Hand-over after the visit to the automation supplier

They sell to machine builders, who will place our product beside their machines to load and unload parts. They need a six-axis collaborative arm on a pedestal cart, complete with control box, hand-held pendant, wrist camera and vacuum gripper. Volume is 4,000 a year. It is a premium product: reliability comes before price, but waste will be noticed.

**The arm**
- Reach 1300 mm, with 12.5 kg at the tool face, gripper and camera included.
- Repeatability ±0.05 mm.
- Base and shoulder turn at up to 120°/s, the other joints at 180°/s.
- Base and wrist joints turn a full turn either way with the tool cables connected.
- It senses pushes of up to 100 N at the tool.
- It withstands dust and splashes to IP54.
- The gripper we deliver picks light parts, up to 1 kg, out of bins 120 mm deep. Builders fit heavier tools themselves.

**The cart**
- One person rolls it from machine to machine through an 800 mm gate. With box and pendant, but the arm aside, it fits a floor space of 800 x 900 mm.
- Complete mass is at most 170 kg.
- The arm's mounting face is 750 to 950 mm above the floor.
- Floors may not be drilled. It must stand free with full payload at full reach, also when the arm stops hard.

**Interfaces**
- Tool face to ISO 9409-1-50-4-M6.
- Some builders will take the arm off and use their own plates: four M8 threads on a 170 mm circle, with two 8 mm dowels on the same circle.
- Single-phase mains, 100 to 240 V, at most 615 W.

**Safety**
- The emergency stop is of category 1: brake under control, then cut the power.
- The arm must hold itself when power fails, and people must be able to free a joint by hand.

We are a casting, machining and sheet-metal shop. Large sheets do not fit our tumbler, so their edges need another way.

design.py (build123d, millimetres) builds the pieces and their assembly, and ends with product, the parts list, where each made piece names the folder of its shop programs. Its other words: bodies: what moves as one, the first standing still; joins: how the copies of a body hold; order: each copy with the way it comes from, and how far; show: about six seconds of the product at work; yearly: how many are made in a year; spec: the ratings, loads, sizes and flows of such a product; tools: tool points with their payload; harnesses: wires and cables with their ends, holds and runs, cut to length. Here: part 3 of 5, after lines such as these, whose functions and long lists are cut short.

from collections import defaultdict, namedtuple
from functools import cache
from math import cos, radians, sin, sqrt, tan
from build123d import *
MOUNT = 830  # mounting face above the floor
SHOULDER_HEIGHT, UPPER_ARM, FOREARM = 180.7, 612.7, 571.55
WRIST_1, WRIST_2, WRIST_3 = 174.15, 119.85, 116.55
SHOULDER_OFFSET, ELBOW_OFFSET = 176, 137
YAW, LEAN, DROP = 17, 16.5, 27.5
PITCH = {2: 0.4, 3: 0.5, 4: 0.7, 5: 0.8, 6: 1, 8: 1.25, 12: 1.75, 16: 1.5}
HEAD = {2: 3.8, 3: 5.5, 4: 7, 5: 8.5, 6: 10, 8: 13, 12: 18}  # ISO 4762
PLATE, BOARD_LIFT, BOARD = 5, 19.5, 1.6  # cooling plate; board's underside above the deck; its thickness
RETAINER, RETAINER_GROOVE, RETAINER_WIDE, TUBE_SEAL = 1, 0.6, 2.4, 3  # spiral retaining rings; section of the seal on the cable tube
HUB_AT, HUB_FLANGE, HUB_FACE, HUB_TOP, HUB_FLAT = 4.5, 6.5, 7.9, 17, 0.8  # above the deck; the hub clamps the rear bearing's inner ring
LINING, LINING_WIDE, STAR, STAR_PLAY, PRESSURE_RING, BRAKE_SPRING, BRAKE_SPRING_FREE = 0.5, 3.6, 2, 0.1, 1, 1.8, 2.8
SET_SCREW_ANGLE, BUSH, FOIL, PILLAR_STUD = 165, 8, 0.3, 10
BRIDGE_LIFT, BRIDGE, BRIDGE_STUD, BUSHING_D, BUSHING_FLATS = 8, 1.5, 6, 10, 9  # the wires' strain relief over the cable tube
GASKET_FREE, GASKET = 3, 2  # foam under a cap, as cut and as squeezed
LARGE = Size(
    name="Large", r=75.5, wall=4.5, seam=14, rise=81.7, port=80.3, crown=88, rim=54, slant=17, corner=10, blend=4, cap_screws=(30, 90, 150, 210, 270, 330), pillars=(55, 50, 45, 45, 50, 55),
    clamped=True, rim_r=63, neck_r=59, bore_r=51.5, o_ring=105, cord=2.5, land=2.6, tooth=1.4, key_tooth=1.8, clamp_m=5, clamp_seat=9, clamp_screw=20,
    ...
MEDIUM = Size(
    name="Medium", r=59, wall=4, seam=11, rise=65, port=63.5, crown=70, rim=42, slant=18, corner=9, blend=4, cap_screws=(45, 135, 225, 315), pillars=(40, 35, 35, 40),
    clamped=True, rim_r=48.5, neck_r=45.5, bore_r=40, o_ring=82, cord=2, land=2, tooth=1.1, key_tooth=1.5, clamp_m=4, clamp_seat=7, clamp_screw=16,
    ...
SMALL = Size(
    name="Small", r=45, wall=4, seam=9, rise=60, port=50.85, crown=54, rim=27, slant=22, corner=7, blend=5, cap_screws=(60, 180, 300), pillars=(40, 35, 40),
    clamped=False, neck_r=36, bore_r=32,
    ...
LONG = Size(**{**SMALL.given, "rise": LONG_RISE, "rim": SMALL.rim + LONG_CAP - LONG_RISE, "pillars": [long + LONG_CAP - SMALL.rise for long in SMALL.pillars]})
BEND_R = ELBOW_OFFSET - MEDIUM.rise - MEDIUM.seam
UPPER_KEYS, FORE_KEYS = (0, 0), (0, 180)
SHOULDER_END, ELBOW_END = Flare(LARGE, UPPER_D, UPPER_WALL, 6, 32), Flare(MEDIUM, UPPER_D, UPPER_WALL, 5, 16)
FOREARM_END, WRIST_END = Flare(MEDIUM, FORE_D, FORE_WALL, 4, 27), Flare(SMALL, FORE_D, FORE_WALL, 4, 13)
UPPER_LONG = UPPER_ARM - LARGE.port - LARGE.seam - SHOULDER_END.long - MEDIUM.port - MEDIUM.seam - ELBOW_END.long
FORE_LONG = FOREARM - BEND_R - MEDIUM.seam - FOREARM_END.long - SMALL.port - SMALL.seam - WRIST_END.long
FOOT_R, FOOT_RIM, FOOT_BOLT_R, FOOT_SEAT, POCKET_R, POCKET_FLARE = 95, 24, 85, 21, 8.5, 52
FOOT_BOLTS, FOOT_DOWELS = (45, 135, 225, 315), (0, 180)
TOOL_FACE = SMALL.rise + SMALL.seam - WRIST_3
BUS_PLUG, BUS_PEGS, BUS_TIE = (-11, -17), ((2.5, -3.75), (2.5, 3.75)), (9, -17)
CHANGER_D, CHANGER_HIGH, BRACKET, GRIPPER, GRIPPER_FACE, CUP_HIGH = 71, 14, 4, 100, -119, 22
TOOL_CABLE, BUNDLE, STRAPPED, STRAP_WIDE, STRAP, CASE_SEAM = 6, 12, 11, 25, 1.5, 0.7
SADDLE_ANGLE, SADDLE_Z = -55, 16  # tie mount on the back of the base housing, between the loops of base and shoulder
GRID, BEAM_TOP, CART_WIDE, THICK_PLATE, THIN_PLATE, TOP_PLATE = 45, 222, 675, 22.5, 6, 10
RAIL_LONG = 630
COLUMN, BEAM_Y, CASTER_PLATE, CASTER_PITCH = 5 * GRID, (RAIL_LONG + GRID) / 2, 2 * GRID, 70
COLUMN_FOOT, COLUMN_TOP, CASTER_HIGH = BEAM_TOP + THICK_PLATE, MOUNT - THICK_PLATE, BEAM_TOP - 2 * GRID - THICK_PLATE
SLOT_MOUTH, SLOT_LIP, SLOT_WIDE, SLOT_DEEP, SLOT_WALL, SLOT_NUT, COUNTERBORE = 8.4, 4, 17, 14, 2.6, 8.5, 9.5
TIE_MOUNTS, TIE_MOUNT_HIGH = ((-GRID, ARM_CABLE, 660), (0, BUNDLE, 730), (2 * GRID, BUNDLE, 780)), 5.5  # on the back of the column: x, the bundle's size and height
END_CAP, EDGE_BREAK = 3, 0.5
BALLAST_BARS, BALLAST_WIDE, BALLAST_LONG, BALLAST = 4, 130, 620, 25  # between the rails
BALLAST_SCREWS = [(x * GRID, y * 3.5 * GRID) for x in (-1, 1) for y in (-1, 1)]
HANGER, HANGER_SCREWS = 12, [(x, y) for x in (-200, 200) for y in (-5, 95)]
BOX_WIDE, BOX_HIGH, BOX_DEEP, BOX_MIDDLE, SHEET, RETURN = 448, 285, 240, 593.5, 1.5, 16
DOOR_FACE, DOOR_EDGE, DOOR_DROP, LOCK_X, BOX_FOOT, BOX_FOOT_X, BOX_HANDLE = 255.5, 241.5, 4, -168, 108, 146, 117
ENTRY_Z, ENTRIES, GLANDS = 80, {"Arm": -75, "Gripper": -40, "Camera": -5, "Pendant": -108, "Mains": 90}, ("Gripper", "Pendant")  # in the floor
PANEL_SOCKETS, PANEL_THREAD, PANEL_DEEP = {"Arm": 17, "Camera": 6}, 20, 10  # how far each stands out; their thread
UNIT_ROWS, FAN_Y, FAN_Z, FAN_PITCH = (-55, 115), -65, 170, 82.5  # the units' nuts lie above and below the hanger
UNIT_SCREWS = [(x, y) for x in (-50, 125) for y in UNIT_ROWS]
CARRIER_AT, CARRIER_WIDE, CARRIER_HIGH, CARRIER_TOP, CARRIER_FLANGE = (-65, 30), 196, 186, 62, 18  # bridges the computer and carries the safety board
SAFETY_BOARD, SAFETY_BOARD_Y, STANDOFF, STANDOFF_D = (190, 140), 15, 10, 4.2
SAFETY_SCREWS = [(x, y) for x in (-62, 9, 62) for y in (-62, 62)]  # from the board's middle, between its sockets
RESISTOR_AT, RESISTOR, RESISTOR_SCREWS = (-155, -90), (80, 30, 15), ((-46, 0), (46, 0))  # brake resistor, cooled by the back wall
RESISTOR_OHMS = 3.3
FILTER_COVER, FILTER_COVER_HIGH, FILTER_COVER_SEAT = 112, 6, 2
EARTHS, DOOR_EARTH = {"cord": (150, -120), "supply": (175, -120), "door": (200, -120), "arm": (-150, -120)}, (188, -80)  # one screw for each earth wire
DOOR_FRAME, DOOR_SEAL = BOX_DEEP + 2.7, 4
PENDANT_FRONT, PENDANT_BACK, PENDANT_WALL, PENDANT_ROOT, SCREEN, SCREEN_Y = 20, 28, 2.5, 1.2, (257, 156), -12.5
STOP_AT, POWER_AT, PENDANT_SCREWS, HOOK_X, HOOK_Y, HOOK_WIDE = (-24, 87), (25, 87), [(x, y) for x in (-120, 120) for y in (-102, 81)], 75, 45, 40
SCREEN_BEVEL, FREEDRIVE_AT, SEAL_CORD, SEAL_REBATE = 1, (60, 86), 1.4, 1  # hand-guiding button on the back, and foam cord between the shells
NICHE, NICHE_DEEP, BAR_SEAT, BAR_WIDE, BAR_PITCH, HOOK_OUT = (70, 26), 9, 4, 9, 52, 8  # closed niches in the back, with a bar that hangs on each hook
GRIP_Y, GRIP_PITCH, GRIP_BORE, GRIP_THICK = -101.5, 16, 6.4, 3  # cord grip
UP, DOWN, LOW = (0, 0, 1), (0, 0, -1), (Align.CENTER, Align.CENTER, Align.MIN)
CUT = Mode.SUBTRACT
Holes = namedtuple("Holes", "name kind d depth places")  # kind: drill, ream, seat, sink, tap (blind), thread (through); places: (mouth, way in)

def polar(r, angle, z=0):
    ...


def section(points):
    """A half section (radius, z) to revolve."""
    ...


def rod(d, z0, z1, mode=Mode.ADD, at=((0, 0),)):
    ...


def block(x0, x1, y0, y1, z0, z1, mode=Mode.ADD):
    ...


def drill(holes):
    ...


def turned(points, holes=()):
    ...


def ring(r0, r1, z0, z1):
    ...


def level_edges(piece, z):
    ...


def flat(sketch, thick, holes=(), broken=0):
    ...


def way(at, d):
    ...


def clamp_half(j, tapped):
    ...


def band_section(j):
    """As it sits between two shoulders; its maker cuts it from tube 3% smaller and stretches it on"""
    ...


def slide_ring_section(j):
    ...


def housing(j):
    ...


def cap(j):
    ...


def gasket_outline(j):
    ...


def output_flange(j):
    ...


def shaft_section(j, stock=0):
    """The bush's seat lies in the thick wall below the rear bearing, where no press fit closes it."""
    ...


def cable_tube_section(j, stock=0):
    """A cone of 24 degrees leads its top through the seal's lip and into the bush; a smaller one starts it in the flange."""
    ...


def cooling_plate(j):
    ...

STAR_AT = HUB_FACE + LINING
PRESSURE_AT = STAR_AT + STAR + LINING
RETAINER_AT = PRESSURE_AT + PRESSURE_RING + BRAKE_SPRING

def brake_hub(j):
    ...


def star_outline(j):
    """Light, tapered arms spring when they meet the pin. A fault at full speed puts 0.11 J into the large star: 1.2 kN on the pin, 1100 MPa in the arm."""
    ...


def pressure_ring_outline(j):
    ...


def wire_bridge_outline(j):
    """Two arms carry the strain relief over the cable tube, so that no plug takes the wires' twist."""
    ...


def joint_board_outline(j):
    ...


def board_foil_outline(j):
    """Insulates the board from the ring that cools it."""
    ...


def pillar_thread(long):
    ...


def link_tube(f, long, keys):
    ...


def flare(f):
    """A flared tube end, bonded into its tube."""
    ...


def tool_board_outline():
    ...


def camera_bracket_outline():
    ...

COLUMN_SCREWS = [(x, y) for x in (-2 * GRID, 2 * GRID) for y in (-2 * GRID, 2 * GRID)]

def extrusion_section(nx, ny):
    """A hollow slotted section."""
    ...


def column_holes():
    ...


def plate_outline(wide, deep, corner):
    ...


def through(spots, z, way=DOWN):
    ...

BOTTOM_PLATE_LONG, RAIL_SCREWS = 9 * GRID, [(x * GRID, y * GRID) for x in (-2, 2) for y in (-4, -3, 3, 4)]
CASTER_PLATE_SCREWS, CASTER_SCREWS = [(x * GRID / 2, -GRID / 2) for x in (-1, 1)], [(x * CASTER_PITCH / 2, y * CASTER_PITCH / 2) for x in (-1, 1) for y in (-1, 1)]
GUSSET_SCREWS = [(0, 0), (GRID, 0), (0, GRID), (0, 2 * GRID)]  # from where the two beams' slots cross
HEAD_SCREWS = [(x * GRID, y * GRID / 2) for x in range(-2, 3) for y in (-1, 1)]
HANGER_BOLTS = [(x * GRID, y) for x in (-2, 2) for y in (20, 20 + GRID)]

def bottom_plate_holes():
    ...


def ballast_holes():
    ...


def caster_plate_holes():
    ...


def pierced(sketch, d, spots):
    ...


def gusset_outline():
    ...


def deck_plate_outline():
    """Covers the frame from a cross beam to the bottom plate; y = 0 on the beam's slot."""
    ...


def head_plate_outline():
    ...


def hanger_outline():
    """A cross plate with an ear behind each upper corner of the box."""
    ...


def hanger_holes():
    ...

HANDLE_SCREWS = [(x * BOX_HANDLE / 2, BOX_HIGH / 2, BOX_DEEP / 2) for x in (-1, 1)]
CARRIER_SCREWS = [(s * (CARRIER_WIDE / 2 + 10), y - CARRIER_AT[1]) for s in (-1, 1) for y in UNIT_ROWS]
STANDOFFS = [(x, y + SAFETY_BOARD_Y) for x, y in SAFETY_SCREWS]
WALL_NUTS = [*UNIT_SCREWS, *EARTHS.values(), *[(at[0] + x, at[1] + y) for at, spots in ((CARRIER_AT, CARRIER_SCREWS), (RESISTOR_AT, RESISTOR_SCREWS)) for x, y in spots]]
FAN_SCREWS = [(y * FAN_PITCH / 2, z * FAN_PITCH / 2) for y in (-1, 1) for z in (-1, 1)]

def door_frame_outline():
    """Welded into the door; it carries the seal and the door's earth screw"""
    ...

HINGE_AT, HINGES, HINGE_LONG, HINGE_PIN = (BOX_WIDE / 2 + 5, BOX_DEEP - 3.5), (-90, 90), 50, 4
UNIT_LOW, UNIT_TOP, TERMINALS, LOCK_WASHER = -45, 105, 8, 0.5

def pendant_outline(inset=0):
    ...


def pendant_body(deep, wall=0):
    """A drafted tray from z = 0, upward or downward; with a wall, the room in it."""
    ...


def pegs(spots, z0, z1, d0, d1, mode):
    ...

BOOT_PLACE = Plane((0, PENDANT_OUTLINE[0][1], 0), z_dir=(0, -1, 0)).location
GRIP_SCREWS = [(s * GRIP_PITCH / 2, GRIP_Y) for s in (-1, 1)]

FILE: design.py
BAR_SCREWS = [(x + s * BAR_PITCH / 2, HOOK_Y + BAR_WIDE / 2) for x in (-HOOK_X, HOOK_X) for s in (-1, 1)]


def niches(wall=0):
    with BuildSketch(Plane.XY.offset(-PENDANT_BACK)) as sketch:
        with Locations((-HOOK_X, HOOK_Y), (HOOK_X, HOOK_Y)):
            RectangleRounded(NICHE[0] + 2 * wall, NICHE[1] + 2 * wall, 3 + wall)
    return sketch.sketch


@cache
def pendant_outside(front):
    with BuildPart() as piece:
        add(pendant_body(PENDANT_FRONT if front else -PENDANT_BACK))
        if front:
            for grow in (0, SCREEN_BEVEL):  # bevel round the screen
                with BuildSketch(Plane.XY.offset(PENDANT_FRONT - SCREEN_BEVEL + grow)):
                    with Locations((0, SCREEN_Y)):
                        RectangleRounded(SCREEN[0] + 2 * grow, SCREEN[1] + 2 * grow, 3 + grow)
            loft(ruled=True, mode=CUT)
        else:
            pegs(PENDANT_SCREWS, -PENDANT_BACK, -PENDANT_WALL, 7.2, 6.4, CUT)  # screw wells
            extrude(niches(), NICHE_DEEP, taper=2, mode=CUT)
            pegs(BAR_SCREWS, BAR_SEAT - PENDANT_BACK, NICHE_DEEP - PENDANT_BACK, 6, 6.3, Mode.ADD)
            fillet(level_edges(piece, NICHE_DEEP - PENDANT_BACK), PENDANT_ROOT)
            pegs(BAR_SCREWS, BAR_SEAT - PENDANT_BACK, NICHE_DEEP + 0.8 - PENDANT_BACK, 2.4, 2.2, CUT)
    return piece.part

@cache
def pendant_inside(front):
    with BuildPart() as piece:
        deep = PENDANT_FRONT if front else -PENDANT_BACK
        add(pendant_body(deep, PENDANT_WALL))
        if front:
            with BuildSketch(Plane.XY.offset(deep - PENDANT_WALL)):  # saddle of the cord grip
                with Locations((0, GRIP_Y)):
                    Rectangle(GRIP_PITCH, 2)
            extrude(amount=GRIP_BORE / 2 + PENDANT_WALL - deep, taper=1, mode=CUT)
            pegs(PENDANT_SCREWS + GRIP_SCREWS, 0, deep, 6, 6.6, CUT)
            pegs(PENDANT_SCREWS + GRIP_SCREWS, 0, 9, 2.4, 2.2, Mode.ADD)
            extrude(Pos(0, SCREEN_Y, deep - SCREEN_BEVEL) * plate_outline(*SCREEN, 3), PENDANT_WALL, dir=DOWN)
            with BuildSketch(Plane.XY.offset(deep)):
                for at, d in ((STOP_AT, 22.4), (POWER_AT, 16.4)):
                    with Locations(at):
                        Circle(d / 2)
            extrude(amount=-PENDANT_WALL - 1)
            with BuildSketch(Plane.XY.offset(deep - PENDANT_WALL)):  # ribs beside the stop switch
                with Locations((STOP_AT[0], STOP_AT[1] + 6)), GridLocations(38, 0, 2, 1):
                    Rectangle(1.6, 40)
            extrude(amount=-9, taper=1, mode=CUT)
        else:
            extrude(pendant_outline(PENDANT_WALL - SEAL_REBATE), SEAL_REBATE, dir=DOWN)
            pegs(PENDANT_SCREWS, deep, 0, 11, 10.2, CUT)
            fillet([e for e in piece.edges(Select.NEW) if e.center().Z < deep / 2], PENDANT_ROOT)
            extrude(niches(PENDANT_WALL), NICHE_DEEP + PENDANT_WALL, taper=2, mode=CUT)
            fillet(piece.edges(Select.NEW), PENDANT_ROOT)
            fillet(level_edges(piece, deep + NICHE_DEEP + PENDANT_WALL), PENDANT_ROOT + PENDANT_WALL)
            rod(3.3, -PENDANT_WALL, 0, at=PENDANT_SCREWS)
            rod(16.4, deep, 0, at=[FREEDRIVE_AT])
        with Locations(BOOT_PLACE):
            Cylinder(5.5, 12)
        block(-200, 200, -200, 200, min(0, deep), max(0, deep), Mode.INTERSECT)
    return piece.part


@cache
def pendant_shell(front):
    with BuildPart() as piece:
        add(pendant_outside(front))
        add(pendant_inside(front), mode=CUT)
    return piece.part


@cache
def make_pendant_seal():
    """At its free height; its ends meet the cable's boot"""
    with BuildPart() as piece:
        with BuildSketch(Plane.XY.offset(-SEAL_REBATE)):
            add(pendant_outline(PENDANT_WALL - SEAL_REBATE))
            add(pendant_outline(PENDANT_WALL), mode=CUT)
            with Locations(BOOT_PLACE.position):
                Rectangle(11, 10, mode=CUT)
        extrude(amount=SEAL_CORD)
    return piece.part


def hanger_bar_outline():
    return pierced(plate_outline(BAR_PITCH + BAR_WIDE, BAR_WIDE, 2), 3.2, [(-BAR_PITCH / 2, 0), (BAR_PITCH / 2, 0)])


@cache
def make_cord_grip():
    """Squeezes the cable's jacket onto the saddle"""
    with BuildPart() as piece:
        with BuildSketch():
            SlotCenterToCenter(GRIP_PITCH, 6)
        extrude(amount=-GRIP_THICK)
        with Locations(Rot(90, 0, 0)):
            Cylinder(GRIP_BORE / 2 + 2.2, 6)
            Cylinder(GRIP_BORE / 2, 6, mode=CUT)
        split(bisect_by=Plane.XY, keep=Keep.BOTTOM)
        rod(3.2, -GRIP_THICK, 0, CUT, [(x, 0) for x, _ in GRIP_SCREWS])
    return piece.part


DISPLAY_BACK = PENDANT_FRONT - PENDANT_WALL - 10


@cache
def make_display():
    with BuildPart() as piece:
        extrude(Pos(0, SCREEN_Y, DISPLAY_BACK) * plate_outline(SCREEN[0] + 12, SCREEN[1] + 12, 3), 10)
        extrude(Pos(0, SCREEN_Y, DISPLAY_BACK) * plate_outline(SCREEN[0] - 1, SCREEN[1] - 1, 3), 11.5)
    return piece.part


@cache
def make_stop_switch():
    return turned([(0, -26), (10, -26), (10, -12), (11, -12), (11, 0), (20, 0), (20, 3, 2), (8, 4), (8, 7), (5.05, 7), (5.05, -4), (7.05, -4), (7.05, -12), (0, -12)])


@cache
def make_stop_button():
    return turned([(0, -8), (7, -8), (7, -4), (5, -4), (5, 11), (14.5, 11), (14.5, 20, 4), (0, 21)])


@cache
def make_push_button(bezel):
    return turned([(0, -16), (8, -16), (8, 0), (9.5, 0), (8.5, bezel), (6.5, bezel), (6.5, bezel - 0.5), (0, bezel - 0.5)])


@cache
def make_cable_boot():
    return turned([(3.5, -5.5), (7.5, -5.5), (7.5, -2.9), (5.45, -2.9), (5.45, 0), (7.5, 0), (4.5, 40), (3.5, 40)])


# ================================================================ standard parts
@cache
def make_screw(standard, m, long):
    with BuildPart() as piece:
        r, shank = m / 2, [(0, -long), (m / 2 - 0.12 * m, -long), (m / 2, 0.12 * m - long)]
        if standard == "ISO4762":
            head = [(r, 0), (HEAD[m] / 2, 0), (HEAD[m] / 2, 0.9 * m), (0.45 * HEAD[m], m), (0, m)]
        elif standard == "ISO7380":
            rim = min(0.95 * m, 0.875 * m + 0.4) if m < 6 else 0.875 * m
            head = [(r, 0), (rim, 0), (rim, 0.08 * m), (0.9 * rim, 0.22 * m), (0.42 * rim, 0.55 * m), (0, 0.55 * m)]
        else:
            head = [(r, -0.62 * m), (1.12 * m, 0), (0, 0)]
        revolve(section(shank + head), Axis.Z)
        with BuildSketch(Plane.XY.offset(head[-1][1])):
            RegularPolygon((0.4 if standard == "ISO4762" else 0.3) * m, 6, major_radius=False)
        extrude(amount=-0.4 * m, mode=CUT)
    return piece.part


@cache
def make_set_screw():
    with BuildPart() as piece:
        revolve(section([(0, -6), (0.75, -6), (1, -5.75), (1, 0), (0, 0)]), Axis.Z)
        with BuildSketch():
            RegularPolygon(0.45, 6, major_radius=False)
        extrude(amount=-2, mode=CUT)
    return piece.part


@cache
def make_tapping_screw(long):
    return turned([(0, -long), (0.3, -long), (1.45, 2.3 - long), (1.45, 0), (2.75, 0), (2.75, 1.4), (1.8, 2.4), (0, 2.4)])


@cache
def make_dowel(d, long):
    return turned([(0, 0), (0.4 * d, 0), (d / 2, 0.1 * d), (d / 2, long - 0.1 * d), (0.4 * d, long), (0, long)])


@cache
def make_o_ring(bore, cord):
    with BuildPart() as piece:
        Torus((bore + cord) / 2, cord / 2)
    return piece.part


@cache
def make_lock_nut(m):
    with BuildPart() as piece:
        with BuildSketch():
            RegularPolygon(m / 2 + 2, 6, major_radius=False)
            Circle(m / 2, mode=CUT)
        extrude(amount=4)
    return piece.part


GLAND_HIGH, GLAND_THREAD = 20, 8


@cache
def make_gland(bore):
    with BuildPart() as piece:
        revolve(section([(0, -GLAND_THREAD), (8, -GLAND_THREAD), (8, 6), (9.5, 6), (9.5, GLAND_HIGH, 3), (0, GLAND_HIGH)]), Axis.Z)
        with BuildSketch():
            RegularPolygon(10, 6, major_radius=False)
        extrude(amount=4)
        rod(bore, -GLAND_THREAD, GLAND_HIGH, CUT)
    return piece.part


@cache
def make_clinch_nut():
    return turned([(2, -0.9), (2.7, -0.9), (2.7, 0), (3.95, 0), (3.95, 2), (2, 2)])


@cache
def make_clinch_standoff():
    return turned(ring(1.5, STANDOFF_D / 2, 0, STANDOFF))


@cache
def make_lock_bezel():
    return turned([(11, 0), (16, 0), (15, 5, 1.5), (11, 5)])


# ================================================================ the made pieces of each family
def make_large_housing():
    return housing(LARGE)


def make_large_cap():
    return cap(LARGE)


def make_large_cap_gasket():
    return flat(gasket_outline(LARGE), GASKET_FREE)


def make_large_board_foil():
    return flat(board_foil_outline(LARGE), FOIL)


def make_large_output_flange():
    return output_flange(LARGE)


def make_large_rotor_shaft():
    return turned(shaft_section(LARGE))


def make_large_cable_tube():
    return turned(cable_tube_section(LARGE))


def make_large_cooling_plate():
    return cooling_plate(LARGE)


def make_large_brake_hub():
    return brake_hub(LARGE)


def make_large_brake_star():
    return flat(star_outline(LARGE), STAR)


def make_large_pressure_ring():
    return flat(pressure_ring_outline(LARGE), PRESSURE_RING)


def make_large_wire_bridge():
    return flat(wire_bridge_outline(LARGE), BRIDGE)


def make_large_joint_board():
    return flat(joint_board_outline(LARGE), BOARD)


def make_large_seam_band():
    return turned(band_section(LARGE))


def make_large_slide_ring():
    return turned(slide_ring_section(LARGE))


def make_large_plain_clamp():
    return clamp_half(LARGE, False)


def make_large_tapped_clamp():
    return clamp_half(LARGE, True)


def make_medium_housing():
    return housing(MEDIUM)


def make_medium_cap():
    return cap(MEDIUM)


def make_medium_cap_gasket():
    return flat(gasket_outline(MEDIUM), GASKET_FREE)


def make_medium_board_foil():
    return flat(board_foil_outline(MEDIUM), FOIL)


def make_medium_output_flange():
    return output_flange(MEDIUM)


def make_medium_rotor_shaft():
    return turned(shaft_section(MEDIUM))


def make_medium_cable_tube():
    return turned(cable_tube_section(MEDIUM))


def make_medium_cooling_plate():
    return cooling_plate(MEDIUM)


def make_medium_brake_hub():
    return brake_hub(MEDIUM)


def make_medium_brake_star():
    return flat(star_outline(MEDIUM), STAR)


def make_medium_pressure_ring():
    return flat(pressure_ring_outline(MEDIUM), PRESSURE_RING)


def make_medium_wire_bridge():
    return flat(wire_bridge_outline(MEDIUM), BRIDGE)


def make_medium_joint_board():
    return flat(joint_board_outline(MEDIUM), BOARD)


def make_medium_seam_band():
    return turned(band_section(MEDIUM))


def make_medium_slide_ring():
    return turned(slide_ring_section(MEDIUM))


def make_medium_plain_clamp():
    return clamp_half(MEDIUM, False)


def make_medium_tapped_clamp():
    return clamp_half(MEDIUM, True)


def make_small_housing():
    return housing(SMALL)


def make_small_cap():
    return cap(SMALL)


def make_small_cap_gasket():
    return flat(gasket_outline(SMALL), GASKET_FREE)


def make_small_board_foil():
    return flat(board_foil_outline(SMALL), FOIL)


def make_small_output_flange():
    return output_flange(SMALL)


def make_small_rotor_shaft():
    return turned(shaft_section(SMALL))


def make_small_cable_tube():
    return turned(cable_tube_section(SMALL))


def make_small_cooling_plate():
    return cooling_plate(SMALL)


def make_small_brake_hub():
    return brake_hub(SMALL)


def make_small_brake_star():
    return flat(star_outline(SMALL), STAR)


def make_small_pressure_ring():
    return flat(pressure_ring_outline(SMALL), PRESSURE_RING)


def make_small_wire_bridge():
    return flat(wire_bridge_outline(SMALL), BRIDGE)


def make_small_joint_board():
    return flat(joint_board_outline(SMALL), BOARD)


def make_small_seam_band():
    return turned(band_section(SMALL))


def make_small_slide_ring():
    return turned(slide_ring_section(SMALL))


def make_long_housing():
    return housing(LONG)


def make_shoulder_tube_end():
    return flare(SHOULDER_END)


def make_elbow_tube_end():
    return flare(ELBOW_END)


def make_forearm_tube_end():
    return flare(FOREARM_END)


def make_wrist_tube_end():
    return flare(WRIST_END)


def make_upper_tube():
    return link_tube(SHOULDER_END, UPPER_LONG, UPPER_KEYS)


def make_forearm_tube():
    return link_tube(FOREARM_END, FORE_LONG, FORE_KEYS)


def make_tool_board():
    return flat(tool_board_outline(), BOARD, [Holes("pegs of the bus socket", "drill", 1.7, BOARD, through([(BUS_PLUG[0] + x, BUS_PLUG[1] + y) for x, y in BUS_PEGS], BOARD))])


def make_camera_bracket():
    return flat(camera_bracket_outline(), BRACKET)


def make_column():
    return flat(extrusion_section(5, 5), COLUMN_TOP - COLUMN_FOOT, column_holes())


def make_cross_beam():
    return flat(extrusion_section(1, 2), CART_WIDE)


def make_frame_rail():
    return flat(extrusion_section(1, 2), RAIL_LONG)


def make_bottom_plate():
    return flat(plate_outline(COLUMN, BOTTOM_PLATE_LONG, 3), THICK_PLATE, bottom_plate_holes(), EDGE_BREAK)


def make_ballast_bar():
    with BuildPart() as piece:
        Box(BALLAST_WIDE, BALLAST_LONG, BALLAST, align=LOW)
        drill(ballast_holes())
    return piece.part


def make_caster_plate():
    return flat(plate_outline(CASTER_PLATE, CASTER_PLATE, 3), THICK_PLATE, caster_plate_holes(), EDGE_BREAK)


def make_door_frame():
    return flat(door_frame_outline(), SHEET)


def make_gusset():
    return flat(gusset_outline(), THIN_PLATE)


def make_deck_plate():
    return flat(deck_plate_outline(), THIN_PLATE)


def make_head_plate():
    return flat(head_plate_outline(), THIN_PLATE)


def make_box_hanger():
    return flat(hanger_outline(), HANGER, hanger_holes())


def make_hanger_bar():
    return flat(hanger_bar_outline(), SHEET)


def make_pendant_front():
    return pendant_shell(True)


def make_pendant_back():
    return pendant_shell(False)


# ================================================================ where everything is
X, Y, Z = Vector(1, 0, 0), Vector(0, 1, 0), Vector(0, 0, 1)
SIDEWAYS, OUTWARD = Vector(polar(1, 90 + YAW)), Vector(polar(1, 180 + YAW))
UPPER_WAY = OUTWARD * sin(radians(LEAN)) + Z * cos(radians(LEAN))
FORE_WAY = OUTWARD * cos(radians(DROP)) - Z * sin(radians(DROP))
BASE_AT = Z * (MOUNT + SHOULDER_HEIGHT)
SHOULDER_AT = BASE_AT + SIDEWAYS * SHOULDER_OFFSET
ELBOW_AT = SHOULDER_AT + UPPER_WAY * UPPER_ARM
BEND_AT = ELBOW_AT - SIDEWAYS * ELBOW_OFFSET
WRIST_1_AT = BEND_AT + FORE_WAY * FOREARM
WRIST_2_AT = WRIST_1_AT + SIDEWAYS * (WRIST_1 - SHOULDER_OFFSET + ELBOW_OFFSET)
WRIST_3_AT = WRIST_2_AT + OUTWARD * WRIST_2
TOOL_AT = WRIST_3_AT - Z * WRIST_3


def frame(origin, z, x):
    return Plane(origin, x_dir=x, z_dir=z).location


# name, size, place of the housing, its body, the output's body, rated and peak N m, degrees a second, rated amps
# The motors are wound to reach full speed on 48 V: 0.26 N m an amp in the large joints, 0.17 in the others; the gears pass 80%.
# The gears are of the high-torque kind. Sizes 32, 25 and 20 bear 281, 140 and 64 N m on average and 433, 204 and 107 N m at repeated peaks; no joint is rated above that.
Module = namedtuple("Module", "name size at body output rated peak speed amps")
MODULES = [Module(name, j, frame(centre - z * j.rise, z, x), *rest) for name, j, centre, z, x, *rest in (
    ("base", LARGE, BASE_AT, Z, SIDEWAYS, "shoulder link", "cart", 280, 330, 120, 13.3),
    ("shoulder", LARGE, SHOULDER_AT, SIDEWAYS, UPPER_WAY, "upper arm", "shoulder link", 280, 330, 120, 13.3),
    ("elbow", MEDIUM, ELBOW_AT, SIDEWAYS, -UPPER_WAY, "upper arm", "forearm", 135, 150, 180, 9.8),
    ("wrist 1", LONG, WRIST_1_AT, -SIDEWAYS, -FORE_WAY, "forearm", "first wrist link", 41, 54, 180, 3),
    ("wrist 2", SMALL, WRIST_2_AT, -OUTWARD, -SIDEWAYS, "first wrist link", "second wrist link", 41, 54, 180, 3),
    ("wrist 3", SMALL, WRIST_3_AT, Z, -OUTWARD, "second wrist link", "tool link", 41, 54, 180, 3))]
FOOT_PLACE, TOOL_PLACE = Pos(0, 0, MOUNT), frame(TOOL_AT, Z, -Y)
SENSOR_PLACE, BEND_PLACE = TOOL_PLACE * Pos(0, 0, -TOOL_FACE), frame(BEND_AT + SIDEWAYS * BEND_R, SIDEWAYS, FORE_WAY)
BOX_PLACE = frame((0, -COLUMN / 2 - HANGER, BOX_MIDDLE), -Y, X)
DOOR_PLACE, CARRIER_PLACE, RESISTOR_PLACE = BOX_PLACE * Pos(0, -DOOR_DROP, 0), BOX_PLACE * Pos(*CARRIER_AT), BOX_PLACE * Pos(*RESISTOR_AT, SHEET)
SAFETY_BOARD_PLACE = CARRIER_PLACE * Pos(0, SAFETY_BOARD_Y, CARRIER_TOP - SHEET + STANDOFF)
PENDANT_PLACE = DOOR_PLACE * Pos(0, 7.5, DOOR_FACE + SHEET + PENDANT_BACK)
SADDLE_PLACE = MODULES[0].at * Rot(0, 0, SADDLE_ANGLE - 90) * Pos(0, LARGE.r, SADDLE_Z)
FLIP = Rot(180, 0, 0)

PIECES, PLACES, BODIES, JOINS, PARTS = {}, defaultdict(list), defaultdict(list, cart=[]), [], {}
GREY, BLUE, BRIGHT, NAVY, BOX_GREY, BLACK = "#85817f paint", "#9cc9e4 plastic", "aluminium", "#14293a paint", "#8f897f paint", "black plastic"
AL, AL_HARD, AL_CAST, AL_DRAWN, STEEL, STEEL_SHEET = "aluminium 6061-T6", "aluminium 7075-T6", "aluminium A356", "aluminium 6063-T6", "alloy steel 42CrMo4", "steel DC01"
AL_SHEET, STAINLESS, MILD_STEEL = "aluminium 5052-H32", "stainless steel 304", "mild steel S235"


def listed(v):
    return [round(c, 6) for c in Vector(v)]


def put(piece, body, at):
    PLACES[piece].append(at)
    BODIES[body].append(f"{piece}-{len(PLACES[piece])}")
    return BODIES[body][-1]


def made(piece, body, at, material, finish, **more):
    PIECES[piece] = {"folder": piece.lower().replace(" ", "_"), "material": material, "finish": finish, **more}
    return put(piece, body, at)


def bought(piece, body, at, name, finish=None, grams=None, **more):
    PIECES[piece] = {"bought": name, **({"finish": finish} if finish else {}), **({"grams": grams} if grams else {}), **more}
    return put(piece, body, at)


def join(a, b, how):
    JOINS.append([a, b, how])


def step(copies, at=None, comes=UP, travel=60, **more):
    copies = [copies] if isinstance(copies, str) else list(copies)
    return {"put": copies, **({"from": listed(way(at, comes)), "travel": travel} if at is not None else {}), **more}


def group(name, steps, *how, **more):
    return [{"group": name, "steps": steps}, step("@" + name, *how, **more)]


def screws(standard, m, long, body, at, places):
    """places: where each head bears, and the way the screw goes in."""
    kind = {"ISO4762": "Socket", "ISO7380": "Button", "ISO10642": "Countersunk"}[standard]
    return [bought(f"{kind} screw M{m}x{long}", body, at * Plane(p, z_dir=-Vector(d)).location, f"{standard} M{m}x{long}", "blackened steel" if m >= 8 else None) for p, d in places]


def threads(d, places, deep, male=False, pitch=None):
    return [{"male": male, "d": d, "pitch": pitch or PITCH[d], "from": listed(p), "to": listed(Vector(p) + Vector(w) * deep)} for p, w in places]


def slot_nut(at):
    return bought("Slot nut", "cart", at, "double T-slot nut 2 x M8, 45 pitch", "zinc steel", 55, threads=threads(8, through([(-GRID / 2, 0), (GRID / 2, 0)], -SLOT_LIP), SLOT_NUT))


def gland(bore, at):
    return bought(f"Gland {bore} mm", "cart", at, f"EMC cable gland M16 for {bore} mm cable, which clamps its screen", "chrome", 18, threads=threads(16, [((0, 0, 0), DOWN)], GLAND_THREAD, True))


def lock_nut(m, body, at):
    return bought(f"Lock nut M{m}", body, at, f"lock nut M{m} x 1.5", "zinc steel", 5, threads=threads(m, [((0, 0, 0), UP)], 4, pitch=1.5))


def tie_mount_place(k):
    return Pos(TIE_MOUNTS[k][0], COLUMN / 2, TIE_MOUNTS[k][2])


def build_cart():
    """It stands free. With 63 kg of steel between its rails, its weight rights it with 480 N m about the pads: more than the shoulder's peak of 330 and its brake's slip of 450."""
    here, middle, ends = Location(), BEAM_TOP - GRID, (Location(), Rot(0, 0, 180))
    rails = [made("Frame rail", "cart", frame((x * 2 * GRID, -RAIL_LONG / 2, middle), Y, -X), AL_DRAWN, NAVY) for x in (-1, 1)]
    beams = [made("Cross beam", "cart", end * frame((-CART_WIDE / 2, -BEAM_Y, middle), X, Y), AL_DRAWN, NAVY) for end in ends]
    bottom = made("Bottom plate", "cart", Pos(0, 0, BEAM_TOP), AL, NAVY)
    order = [step(bottom), step(made("Column", "cart", Pos(0, 0, COLUMN_FOOT), AL_DRAWN, NAVY), here),
             step(screws("ISO4762", 8, 30, "cart", here, through(COLUMN_SCREWS, BEAM_TOP + COUNTERBORE, UP)), here, DOWN)]
    for rail, x in zip(rails, (-2 * GRID, 2 * GRID)):
        along = lambda y, turn=0: slot_nut(Pos(x, y, middle) * Rot(0, turn, 0) * Pos(0, 0, GRID) * Rot(0, 0, 90))
        nuts = [step(copies, here, (0, s, 0), 260) for s in (-1, 1) for copies in ([along(s * 3.5 * GRID)], [along(s * (BEAM_Y - 1.5 * GRID), turn) for turn in (0, 180)])]
        order += group(rail + " with nuts", [step(rail), *nuts], here, DOWN)
    order += [step(screws("ISO4762", 8, 25, "cart", here, through(RAIL_SCREWS, COLUMN_FOOT - COUNTERBORE)), here)]
    order += [step(made("Ballast bar", "cart", Pos(0, 0, BEAM_TOP - (k + 1) * BALLAST), MILD_STEEL, NAVY), here, DOWN, 120) for k in range(BALLAST_BARS)]  # laid in while the frame is upside down
    order += [step(screws("ISO4762", 12, 120, "cart", here, through(BALLAST_SCREWS, BEAM_TOP - BALLAST_BARS * BALLAST, UP)), here, DOWN, 130)]
    for beam, end in zip(beams, ends):
        along = lambda x, turn: slot_nut(end * Pos(x, -BEAM_Y, middle) * Rot(turn, 0, 0) * Pos(0, 0, GRID))
        nuts = [step(copies, end, (s, 0, 0), 300) for s in (-1, 1) for copies in ([along(s * 2.5 * GRID, turn) for turn in (0, 180)], [along(s * (CART_WIDE / 2 - GRID), 180)])]
        order += group(beam + " with nuts", [step(beam), *nuts], end, (0, -1, 0))
        for s in (-1, 1):
            at = end * frame((s * CART_WIDE / 2, -BEAM_Y, middle), X * s, Y)
            end_cap = bought("Beam end cap", "cart", at, "end cap for 45 x 90 extrusion, polyamide", BLACK, 14, material="PA6")
            join(end_cap, beam, "press")
            order += [step(end_cap, at)]
        for up in (1, -1):
            face = middle + up * GRID
            plates = [made("Deck plate", "cart", end * Pos(0, -BEAM_Y, face), AL, NAVY)] if up > 0 else [
                made("Gusset", "cart", end * frame((s * 2 * GRID, -BEAM_Y, face - (1 + s) * THIN_PLATE / 2), Z * s, X * s), AL, NAVY) for s in (-1, 1)]
            spots = [(s * (2 * GRID + x), y - BEAM_Y) for s in (-1, 1) for x, y in GUSSET_SCREWS if (x, y) != (0, 0) or up < 0 or beam != beams[0]]
            order += [step(plates, here, Z * up), step(screws("ISO7380", 8, 18, "cart", end, through(spots, face + up * THIN_PLATE, Z * -up)), here, Z * up)]
        for s in (-1, 1):
            at = end * Pos(s * (CART_WIDE / 2 - GRID), GRID / 2 - BEAM_Y, 0)
            unit = [bought("Caster " + part, "cart", at, "levelling caster, 500 kg, plate 90 x 90", finish, grams)
                    for part, finish, grams in (("frame", "#ece9dc paint", 850), ("pad", BLACK, 150), ("thumbwheel", "#c8341e plastic", 30), ("wheel", BLACK, 120))]
            order += [step(made("Caster plate", "cart", at * Pos(0, 0, CASTER_HIGH), AL, NAVY), here, DOWN),
                      step(screws("ISO4762", 8, 25, "cart", at, through(CASTER_PLATE_SCREWS, CASTER_HIGH + COUNTERBORE, UP)), here, DOWN), step(unit, here, DOWN),
                      step(screws("ISO7380", 8, 18, "cart", at, through(CASTER_SCREWS, CASTER_HIGH - 4, UP)), here, DOWN, 120)]
    at = Pos(0, -BEAM_Y, BEAM_TOP + THIN_PLATE)
    order += [step(bought("Cart handle", "cart", at, "bridge handle, polyamide, 180 centres", BLACK, 110), here),
              step(screws("ISO4762", 8, 25, "cart", at, through([(-2 * GRID, 0), (2 * GRID, 0)], 7)), here, travel=80)]
    at = BOX_PLACE * Pos(0, 0, -HANGER)
    order += [step([slot_nut(at * Pos(x, y + GRID / 2, 0) * Rot(0, 0, 90)) for x, y in HANGER_BOLTS[::2]], here, travel=260),
              step(made("Box hanger", "cart", at, AL, "black paint"), at), step(screws("ISO10642", 8, 25, "cart", at, through(HANGER_BOLTS, HANGER - 0.14)), at)]
    mounts = [bought("Tie mount", "cart", tie_mount_place(k), "T-slot clip with a saddle for a cable tie, polyamide", BLACK, 1.5, material="PA6") for k in range(len(TIE_MOUNTS))]
    for mount in mounts:
        join(mount, "Column-1", "clamp")
    order += [step(mounts, here, travel=450)]
    for turn in (0, 90, 270):
        at = Rot(0, 0, turn) * frame((0, -COLUMN / 2, COLUMN_TOP - GRID), -Y, X)
        order += [step([slot_nut(at * Pos(x, 0, 0) * Rot(0, 0, 90)) for x, _ in HEAD_SCREWS[::2]], here, travel=100),
                  step(made("Head plate", "cart", at, AL, NAVY), at), step(screws("ISO7380", 8, 18, "cart", at, through(HEAD_SCREWS, THIN_PLATE)), at)]
    top = made("Top plate", "cart", Pos(0, 0, COLUMN_TOP), AL, NAVY)
    dowels = [bought("Dowel 8x20", "cart", Pos(polar(FOOT_BOLT_R, a, MOUNT - 12)), "ISO2338 8x20") for a in FOOT_DOWELS]
    for dowel in dowels:
        join(dowel, top, "press")
    return order + [step(top, here), step(screws("ISO10642", 8, 25, "cart", here, through(COLUMN_SCREWS, COLUMN_TOP + TOP_PLATE - 0.14)), here), step(dowels, here)]


CABLE_D = {"Gripper": TOOL_CABLE, "Pendant": 7, "Mains": 7}


def earth_point(name, body, at):
    """Screw and lock washer on a spot that is masked from the powder."""
    washer = bought("Earth lock washer", body, at, "serrated lock washer DIN 6798 A4.3", "zinc steel", 0.13)
    PARTS[name + " earth"] = bought("Earth screw", body, at * Pos(0, 0, LOCK_WASHER), "ISO7380 M4x6")
    return [step(washer, at, travel=260), step(PARTS[name + " earth"], at, travel=260)]


def build_controls():
    """Supply, computer and brake resistor on the back wall; the safety board goes in on its carrier"""
    at, supply = BOX_PLACE, "power supply 100-240 V to 48 V 600 W, with switch, fuse and filter"
    units = [bought("Power supply", "cart", at, supply, "aluminium", 1600), bought("Supply terminals", "cart", at, supply, BLACK, 20, material="PA6")]
    join(units[1], units[0], "solder")
    computer = bought("Computer", "cart", at, "fanless embedded computer, 24 V 15 W, with USB 3, RS-485 and a serial display port (FPD-Link III)", "aluminium", 950)
    resistor = bought("Brake resistor", "cart", RESISTOR_PLACE, f"wire-wound brake resistor {RESISTOR_OHMS} ohm 60 W in an aluminium case, with leads", "aluminium", 90)
    carrier = made("Board carrier", "cart", CARRIER_PLACE, STEEL_SHEET, "zinc steel")
    standoffs = [bought("Clinch standoff", "cart", CARRIER_PLACE * Pos(x, y, CARRIER_TOP - SHEET), f"STANDOFF M3x{STANDOFF}") for x, y in STANDOFFS]
    for standoff in standoffs:
        join(standoff, carrier, "press")
    steps = [step(carrier), step(standoffs, at, DOWN, 20), step(made("Safety board", "cart", SAFETY_BOARD_PLACE, "FR4", "green plastic"), at),
             step(screws("ISO7380", 3, 6, "cart", SAFETY_BOARD_PLACE, through(SAFETY_SCREWS, BOARD)), at)]
    lugs = screws("ISO7380", 4, 8, "cart", at, through(UNIT_SCREWS, SHEET + 3)) + screws("ISO7380", 4, 8, "cart", RESISTOR_PLACE, through(RESISTOR_SCREWS, 3))
    return [*[step(pieces, at, travel=260) for pieces in (units, computer, resistor, lugs)], *group("safety unit", steps, at, travel=260),
            step(screws("ISO7380", 4, 8, "cart", CARRIER_PLACE, through(CARRIER_SCREWS, 2 * SHEET)), at, travel=260)]

def build_box():
    at, floor = BOX_PLACE, -BOX_HIGH / 2
    shell, bottom = (made(piece, "cart", at, STEEL_SHEET, BOX_GREY) for piece in ("Box shell", "Box floor"))
    sides = [made("Box side", "cart", at * Rot(0, 0, turn), STEEL_SHEET, BOX_GREY) for turn in (0, 180)]
    feet = [made("Box foot", "cart", at * Pos(x, floor, 0), STEEL_SHEET, BOX_GREY) for x in (-BOX_FOOT_X, BOX_FOOT_X)]
    door = made("Box door", "door", DOOR_PLACE, STEEL_SHEET, BOX_GREY)
    hooks = [made("Pendant hook", "door", PENDANT_PLACE * Pos(x, HOOK_Y, -PENDANT_BACK - SHEET), STEEL_SHEET, BOX_GREY) for x in (-HOOK_X, HOOK_X)]
    for piece in sides + [bottom]:
        join(piece, shell, "weld")
    for piece in sides + feet:
        join(piece, bottom, "weld")
    door_frame = made("Door frame", "door", DOOR_PLACE * Pos(0, 0, DOOR_FRAME), STEEL_SHEET, BOX_GREY)
    for piece in hooks + [door_frame]:
        join(piece, door, "weld")
    pin_leaves, door_leaves = ([bought(piece, body, at * Pos(HINGE_AT[0], y, HINGE_AT[1]), f"weld-on butt hinge {HINGE_LONG} mm, leaf with {half}", BOX_GREY, 20, material="mild steel S235") for y in HINGES]
                               for piece, body, half in (("Hinge pin leaf", "cart", "two knuckles"), ("Hinge door leaf", "door", "one knuckle")))
    for pin_leaf, door_leaf in zip(pin_leaves, door_leaves):
        join(pin_leaf, sides[0], "weld")
        join(door_leaf, door, "weld")
    nuts = [bought("Clinch nut M4", "cart", at * Pos(x, y, 0) * FLIP, "CLINCH M4") for x, y in WALL_NUTS]
    for nut in nuts:
        join(nut, shell, "press")
    steps = [step(shell), step(bottom, at, -Y), step(sides[0], at, X), step(sides[1], at, -X), step(feet, at, -Y), step(pin_leaves, at, X), step(nuts, at, DOWN),
             step(bought("Box handle", "cart", at * frame((0, -floor, BOX_DEEP / 2), Y, X), "bow handle, polyamide, 117 centres", BLACK, 60,
                         threads=threads(6, through([(p[0], 0) for p in HANDLE_SCREWS], 0, UP), 13)), at, Y),
             step(screws("ISO4762", 6, 12, "cart", at, [((x, y - SHEET, z), Y) for x, y, z in HANDLE_SCREWS]), path=[listed(-Z * 40), listed(-Y * 200)])]
    washers = [bought("Box lock washer", "cart", at * Pos(x, y, SHEET), "serrated lock washer DIN 6798 A6.4", "zinc steel", 0.3) for x, y in HANGER_SCREWS]  # earth the cart, on masked spots
    order = group("box", steps, at) + [step(washers, at, travel=260), step(screws("ISO4762", 6, 12, "cart", at, through(HANGER_SCREWS, SHEET + LOCK_WASHER)), at, travel=260)]
    for turn, piece, name, grams, seat in ((0, "Fan", "fan 92 x 25, 24 V 2 W", 110, 0), (180, "Air filter", "filter frame 92 x 92 with mat", 40, FILTER_COVER_SEAT)):
        side = at * Rot(0, 0, turn) * frame((BOX_WIDE / 2 - SHEET, FAN_Y, FAN_Z), -X, Y)
        order += [step(bought(piece, "cart", side, name, BLACK, grams, threads=threads(4, through(FAN_SCREWS, 0, UP), 10)), path=[listed(way(side, Z * 25)), listed(-Y * 200)])]
        if seat:
            order += [step(bought("Filter cover", "cart", side * Pos(0, 0, -SHEET) * FLIP, "louvred cover for a 92 mm vent", BLACK, 45, material="ABS"), side, DOWN)]
        order += [step(screws("ISO7380", 4, 10, "cart", side, through(FAN_SCREWS, -SHEET - seat, UP)), side, DOWN)]
    order += build_controls()
    for name, spot in EARTHS.items():
        order += earth_point(name, "cart", at * Pos(*spot, SHEET))
    entry = {name: at * frame((x, floor, ENTRY_Z), -Y, X) for name, x in ENTRIES.items()}
    for name in GLANDS:
        PARTS[name] = gland(CABLE_D[name], entry[name])
    for name, kind, grams in (("Arm", "M23 panel socket, 5 pins and earth, 20 A, with leads", 55), ("Camera", "USB 3 panel socket with its lead", 25)):
        PARTS[name] = bought(name + " socket", "cart", entry[name], kind, "chrome", grams, threads=threads(PANEL_THREAD, [((0, 0, 0), DOWN)], PANEL_DEEP, True, 1.5))
    PARTS["Mains"] = bought("Mains inlet", "cart", entry["Mains"], "snap-in appliance inlet IEC 60320 C14, 250 V 10 A", BLACK, 9, material="PA6")
    join(PARTS["Mains"], bottom, "snap")
    order += [step([PARTS[name] for name in ENTRIES], at, -Y, 30),
              step([lock_nut(16 if name in GLANDS else PANEL_THREAD, "cart", entry[name] * Pos(0, 0, -SHEET) * FLIP) for name in (*GLANDS, *PANEL_SOCKETS)], path=[listed(Z * 30), listed(-Y * 200)])]
    PARTS["boxed"] = order[-1]["put"][0]

    lock_at = DOOR_PLACE * Pos(LOCK_X, 0, DOOR_FACE)
    seal = bought("Door seal", "door", DOOR_PLACE, "self-adhesive EPDM foam door seal 7 x 4", "black rubber", 6, material="foam")
    join(seal, door_frame, "glue")
    lock = [bought("Lock body", "door", lock_at, "quarter-turn lock", BLACK, 30, threads=threads(22, [((0, 0, -SHEET), UP)], 5.5, True, 1.5)),
            bought("Lock cam", "lock cam", lock_at, "quarter-turn lock", "blackened steel", 25)]
    bezel = bought("Lock bezel", "door", lock_at, "bezel nut M22 x 1.5", BLACK, 5, threads=threads(22, [((0, 0, 0), UP)], 5, pitch=1.5))
    nut = bought("Clinch nut M4", "door", DOOR_PLACE * Pos(*DOOR_EARTH, DOOR_FRAME + SHEET), "CLINCH M4")
    join(nut, door_frame, "press")
    closing = group("door", [step(door), *group("door frame", [step(door_frame), step(nut, at)], at, DOWN), step(hooks, at), step(door_leaves, at, X), step(seal, at, DOWN),
                             *earth_point("door leaf", "door", DOOR_PLACE * Pos(*DOOR_EARTH, DOOR_FRAME) * FLIP), step(lock, at, DOWN), step(bezel, at)],
                    path=[listed(X * 12), listed(-Y * 80)])
    pins = [bought("Dowel 4x50", "cart", at * frame((HINGE_AT[0], y - HINGE_LONG / 2, HINGE_AT[1]), Y, X), f"ISO2338 {HINGE_PIN}x{HINGE_LONG}") for y in HINGES]
    for pin, leaf in zip(pins, pin_leaves):
        join(pin, leaf, "press")
    return order, closing + [step(pins, at, Y)] + build_pendant(hooks)


def build_pendant(hooks):
    at = PENDANT_PLACE
    front, back = made("Pendant front", "door", at, "PC-ABS", BLUE), made("Pendant back", "door", at, "PC-ABS", "dark grey plastic")
    display = bought("Display", "door", at, "12 inch touch display unit 1280 x 800, 24 V 8 W, video and touch on one serial pair (FPD-Link III)", "#e4f0fa plastic", 850)
    join(display, front, "glue")
    bars = [made("Hanger bar", "door", at * Pos(x, HOOK_Y + BAR_WIDE / 2, BAR_SEAT - SHEET - PENDANT_BACK), STAINLESS, "stainless steel") for x in (-HOOK_X, HOOK_X)]
    for bar, hook in zip(bars, hooks):
        join(bar, hook, "rests")
    seal = bought("Pendant seal", "door", at, f"self-adhesive EPDM foam cord {SEAL_REBATE} x {SEAL_CORD}", "black rubber", 0.5, material="foam")
    join(seal, back, "glue")
    stop_at, power_at = at * Pos(*STOP_AT, PENDANT_FRONT), at * Pos(*POWER_AT, PENDANT_FRONT)
    stop = "emergency stop switch 22 mm, two break contacts"
    buttons = [bought("Stop switch", "door", stop_at, stop, "#f0a81e plastic", 30, threads=threads(22, [((0, 0, 0), DOWN)], 12, True, 1.5)),
               bought("Stop button", "stop button", stop_at, stop, "#d02a1e plastic", 10),
               bought("Power button", "door", power_at, "push button switch 16 mm, 24 V", "white plastic", 10, threads=threads(16, [((0, 0, 0), DOWN)], 16, True))]
    freedrive_at = at * Pos(*FREEDRIVE_AT, -PENDANT_BACK) * FLIP
    freedrive = bought("Freedrive button", "door", freedrive_at, "flat push button switch 16 mm, 24 V", BLACK, 10, threads=threads(16, [((0, 0, 0), DOWN)], 16, True))
    nuts = [lock_nut(m, "door", place * Pos(0, 0, -PENDANT_WALL) * FLIP) for m, place in ((22, stop_at), (16, power_at), (16, freedrive_at))]
    boot = bought("Cable boot", "door", at * BOOT_PLACE, "strain relief grommet for 7 mm cable", "black rubber", 6, material="rubber")
    grip = bought("Cord grip", "door", at * Pos(0, GRIP_Y, 0), f"nylon cord clamp for 7 mm cable, {GRIP_PITCH} centres", "white plastic", 0.6, material="PA6")
    tapping = lambda spots, z, piece="Tapping screw", long=9.5: step([bought(piece, "door", at * Pos(x, y, z) * FLIP, f"TAPPING 2.9x{long}") for x, y in spots], at, DOWN)
    rear = [step(back), step(seal, at), step([freedrive, *bars], at, DOWN), step(nuts[2], at), tapping(BAR_SCREWS, BAR_SEAT - SHEET - PENDANT_BACK, "Short tapping screw", 6.5)]
    steps = [step(front), step(display, at, DOWN), step(buttons, at), step(nuts[:2], at, DOWN), step(boot, at, DOWN), step(grip, at, DOWN), tapping(GRIP_SCREWS, -GRIP_THICK),
             *group("pendant back", rear, at, DOWN), tapping(PENDANT_SCREWS, -PENDANT_WALL)]
    return group("pendant", steps, path=[listed(Z * 9.5), listed(-Y * 80)])


GRAMS = {  # of the bought parts of each size of joint
    32: {"flexspline": 210, "rigid spline": 480, "wave generator": 290, "outer race": 720, "inner race": 700, "stator": 1290, "rotor": 380},
    25: {"flexspline": 110, "rigid spline": 230, "wave generator": 140, "outer race": 360, "inner race": 350, "stator": 560, "rotor": 150},
    20: {"flexspline": 60, "rigid spline": 110, "wave generator": 75, "outer race": 200, "inner race": 150, "stator": 150, "rotor": 40}}


def pillar(body, at, long, stud=PILLAR_STUD):
    return bought(f"Pillar {long:g} mm", body, at, f"hexagon spacer M3 x {long:g}, male-female, stud {stud}", "zinc steel", round(long / 5),
                  threads=threads(3, [((0, 0, 0), DOWN)], stud, True) + threads(3, [((0, 0, long), DOWN)], pillar_thread(long)))


def retainer(piece, body, at, where):
    return bought(piece, body, at, f"spiral retaining ring for a {where}, {RETAINER} thick", "steel", 1.5, flexible=True)


def build_brake(m, deck):
    """The friction stack on its hub, built aside."""
    j, n, rotor = m.size, m.size.name, m.name + " rotor"
    hub, star = made(f"{n} brake hub", rotor, deck, STEEL, "steel"), made(f"{n} brake star", m.name + " brake star", deck * Pos(0, 0, STAR_AT), "steel C45", "blackened steel")
    linings = [bought(f"{n} brake lining", rotor, deck * Pos(0, 0, z), f"organic friction washer {j.hub_d + 0.5:g} x {2 * j.lining_r - 0.2:g} x {LINING}, dry friction 0.35", "#4a3a2c plastic", 0.3,
                      material="phenolic laminate") for z in (HUB_FACE, STAR_AT + STAR)]
    pressure = made(f"{n} pressure ring", rotor, deck * Pos(0, 0, PRESSURE_AT), "steel C45", "blackened steel")
    spring = bought(f"{n} brake spring", rotor, deck * Pos(0, 0, PRESSURE_AT + PRESSURE_RING),
                    f"nested wave spring for a {j.hub_d} mm shaft, free height {BRAKE_SPRING_FREE}, {j.brake_newtons} N at {BRAKE_SPRING}", "steel", 2)
    clip = retainer(f"{n} hub retainer", rotor, deck * Pos(0, 0, RETAINER_AT), f"{j.hub_d} mm shaft")
    for lining, carrier in zip(linings, (hub, pressure)):
        join(lining, carrier, "glue")
    join(clip, hub, "snap")
    return hub, [linings[1], star], [step(hub), *[step(piece, deck) for piece in (linings[0], star, linings[1], pressure, spring, clip)]]
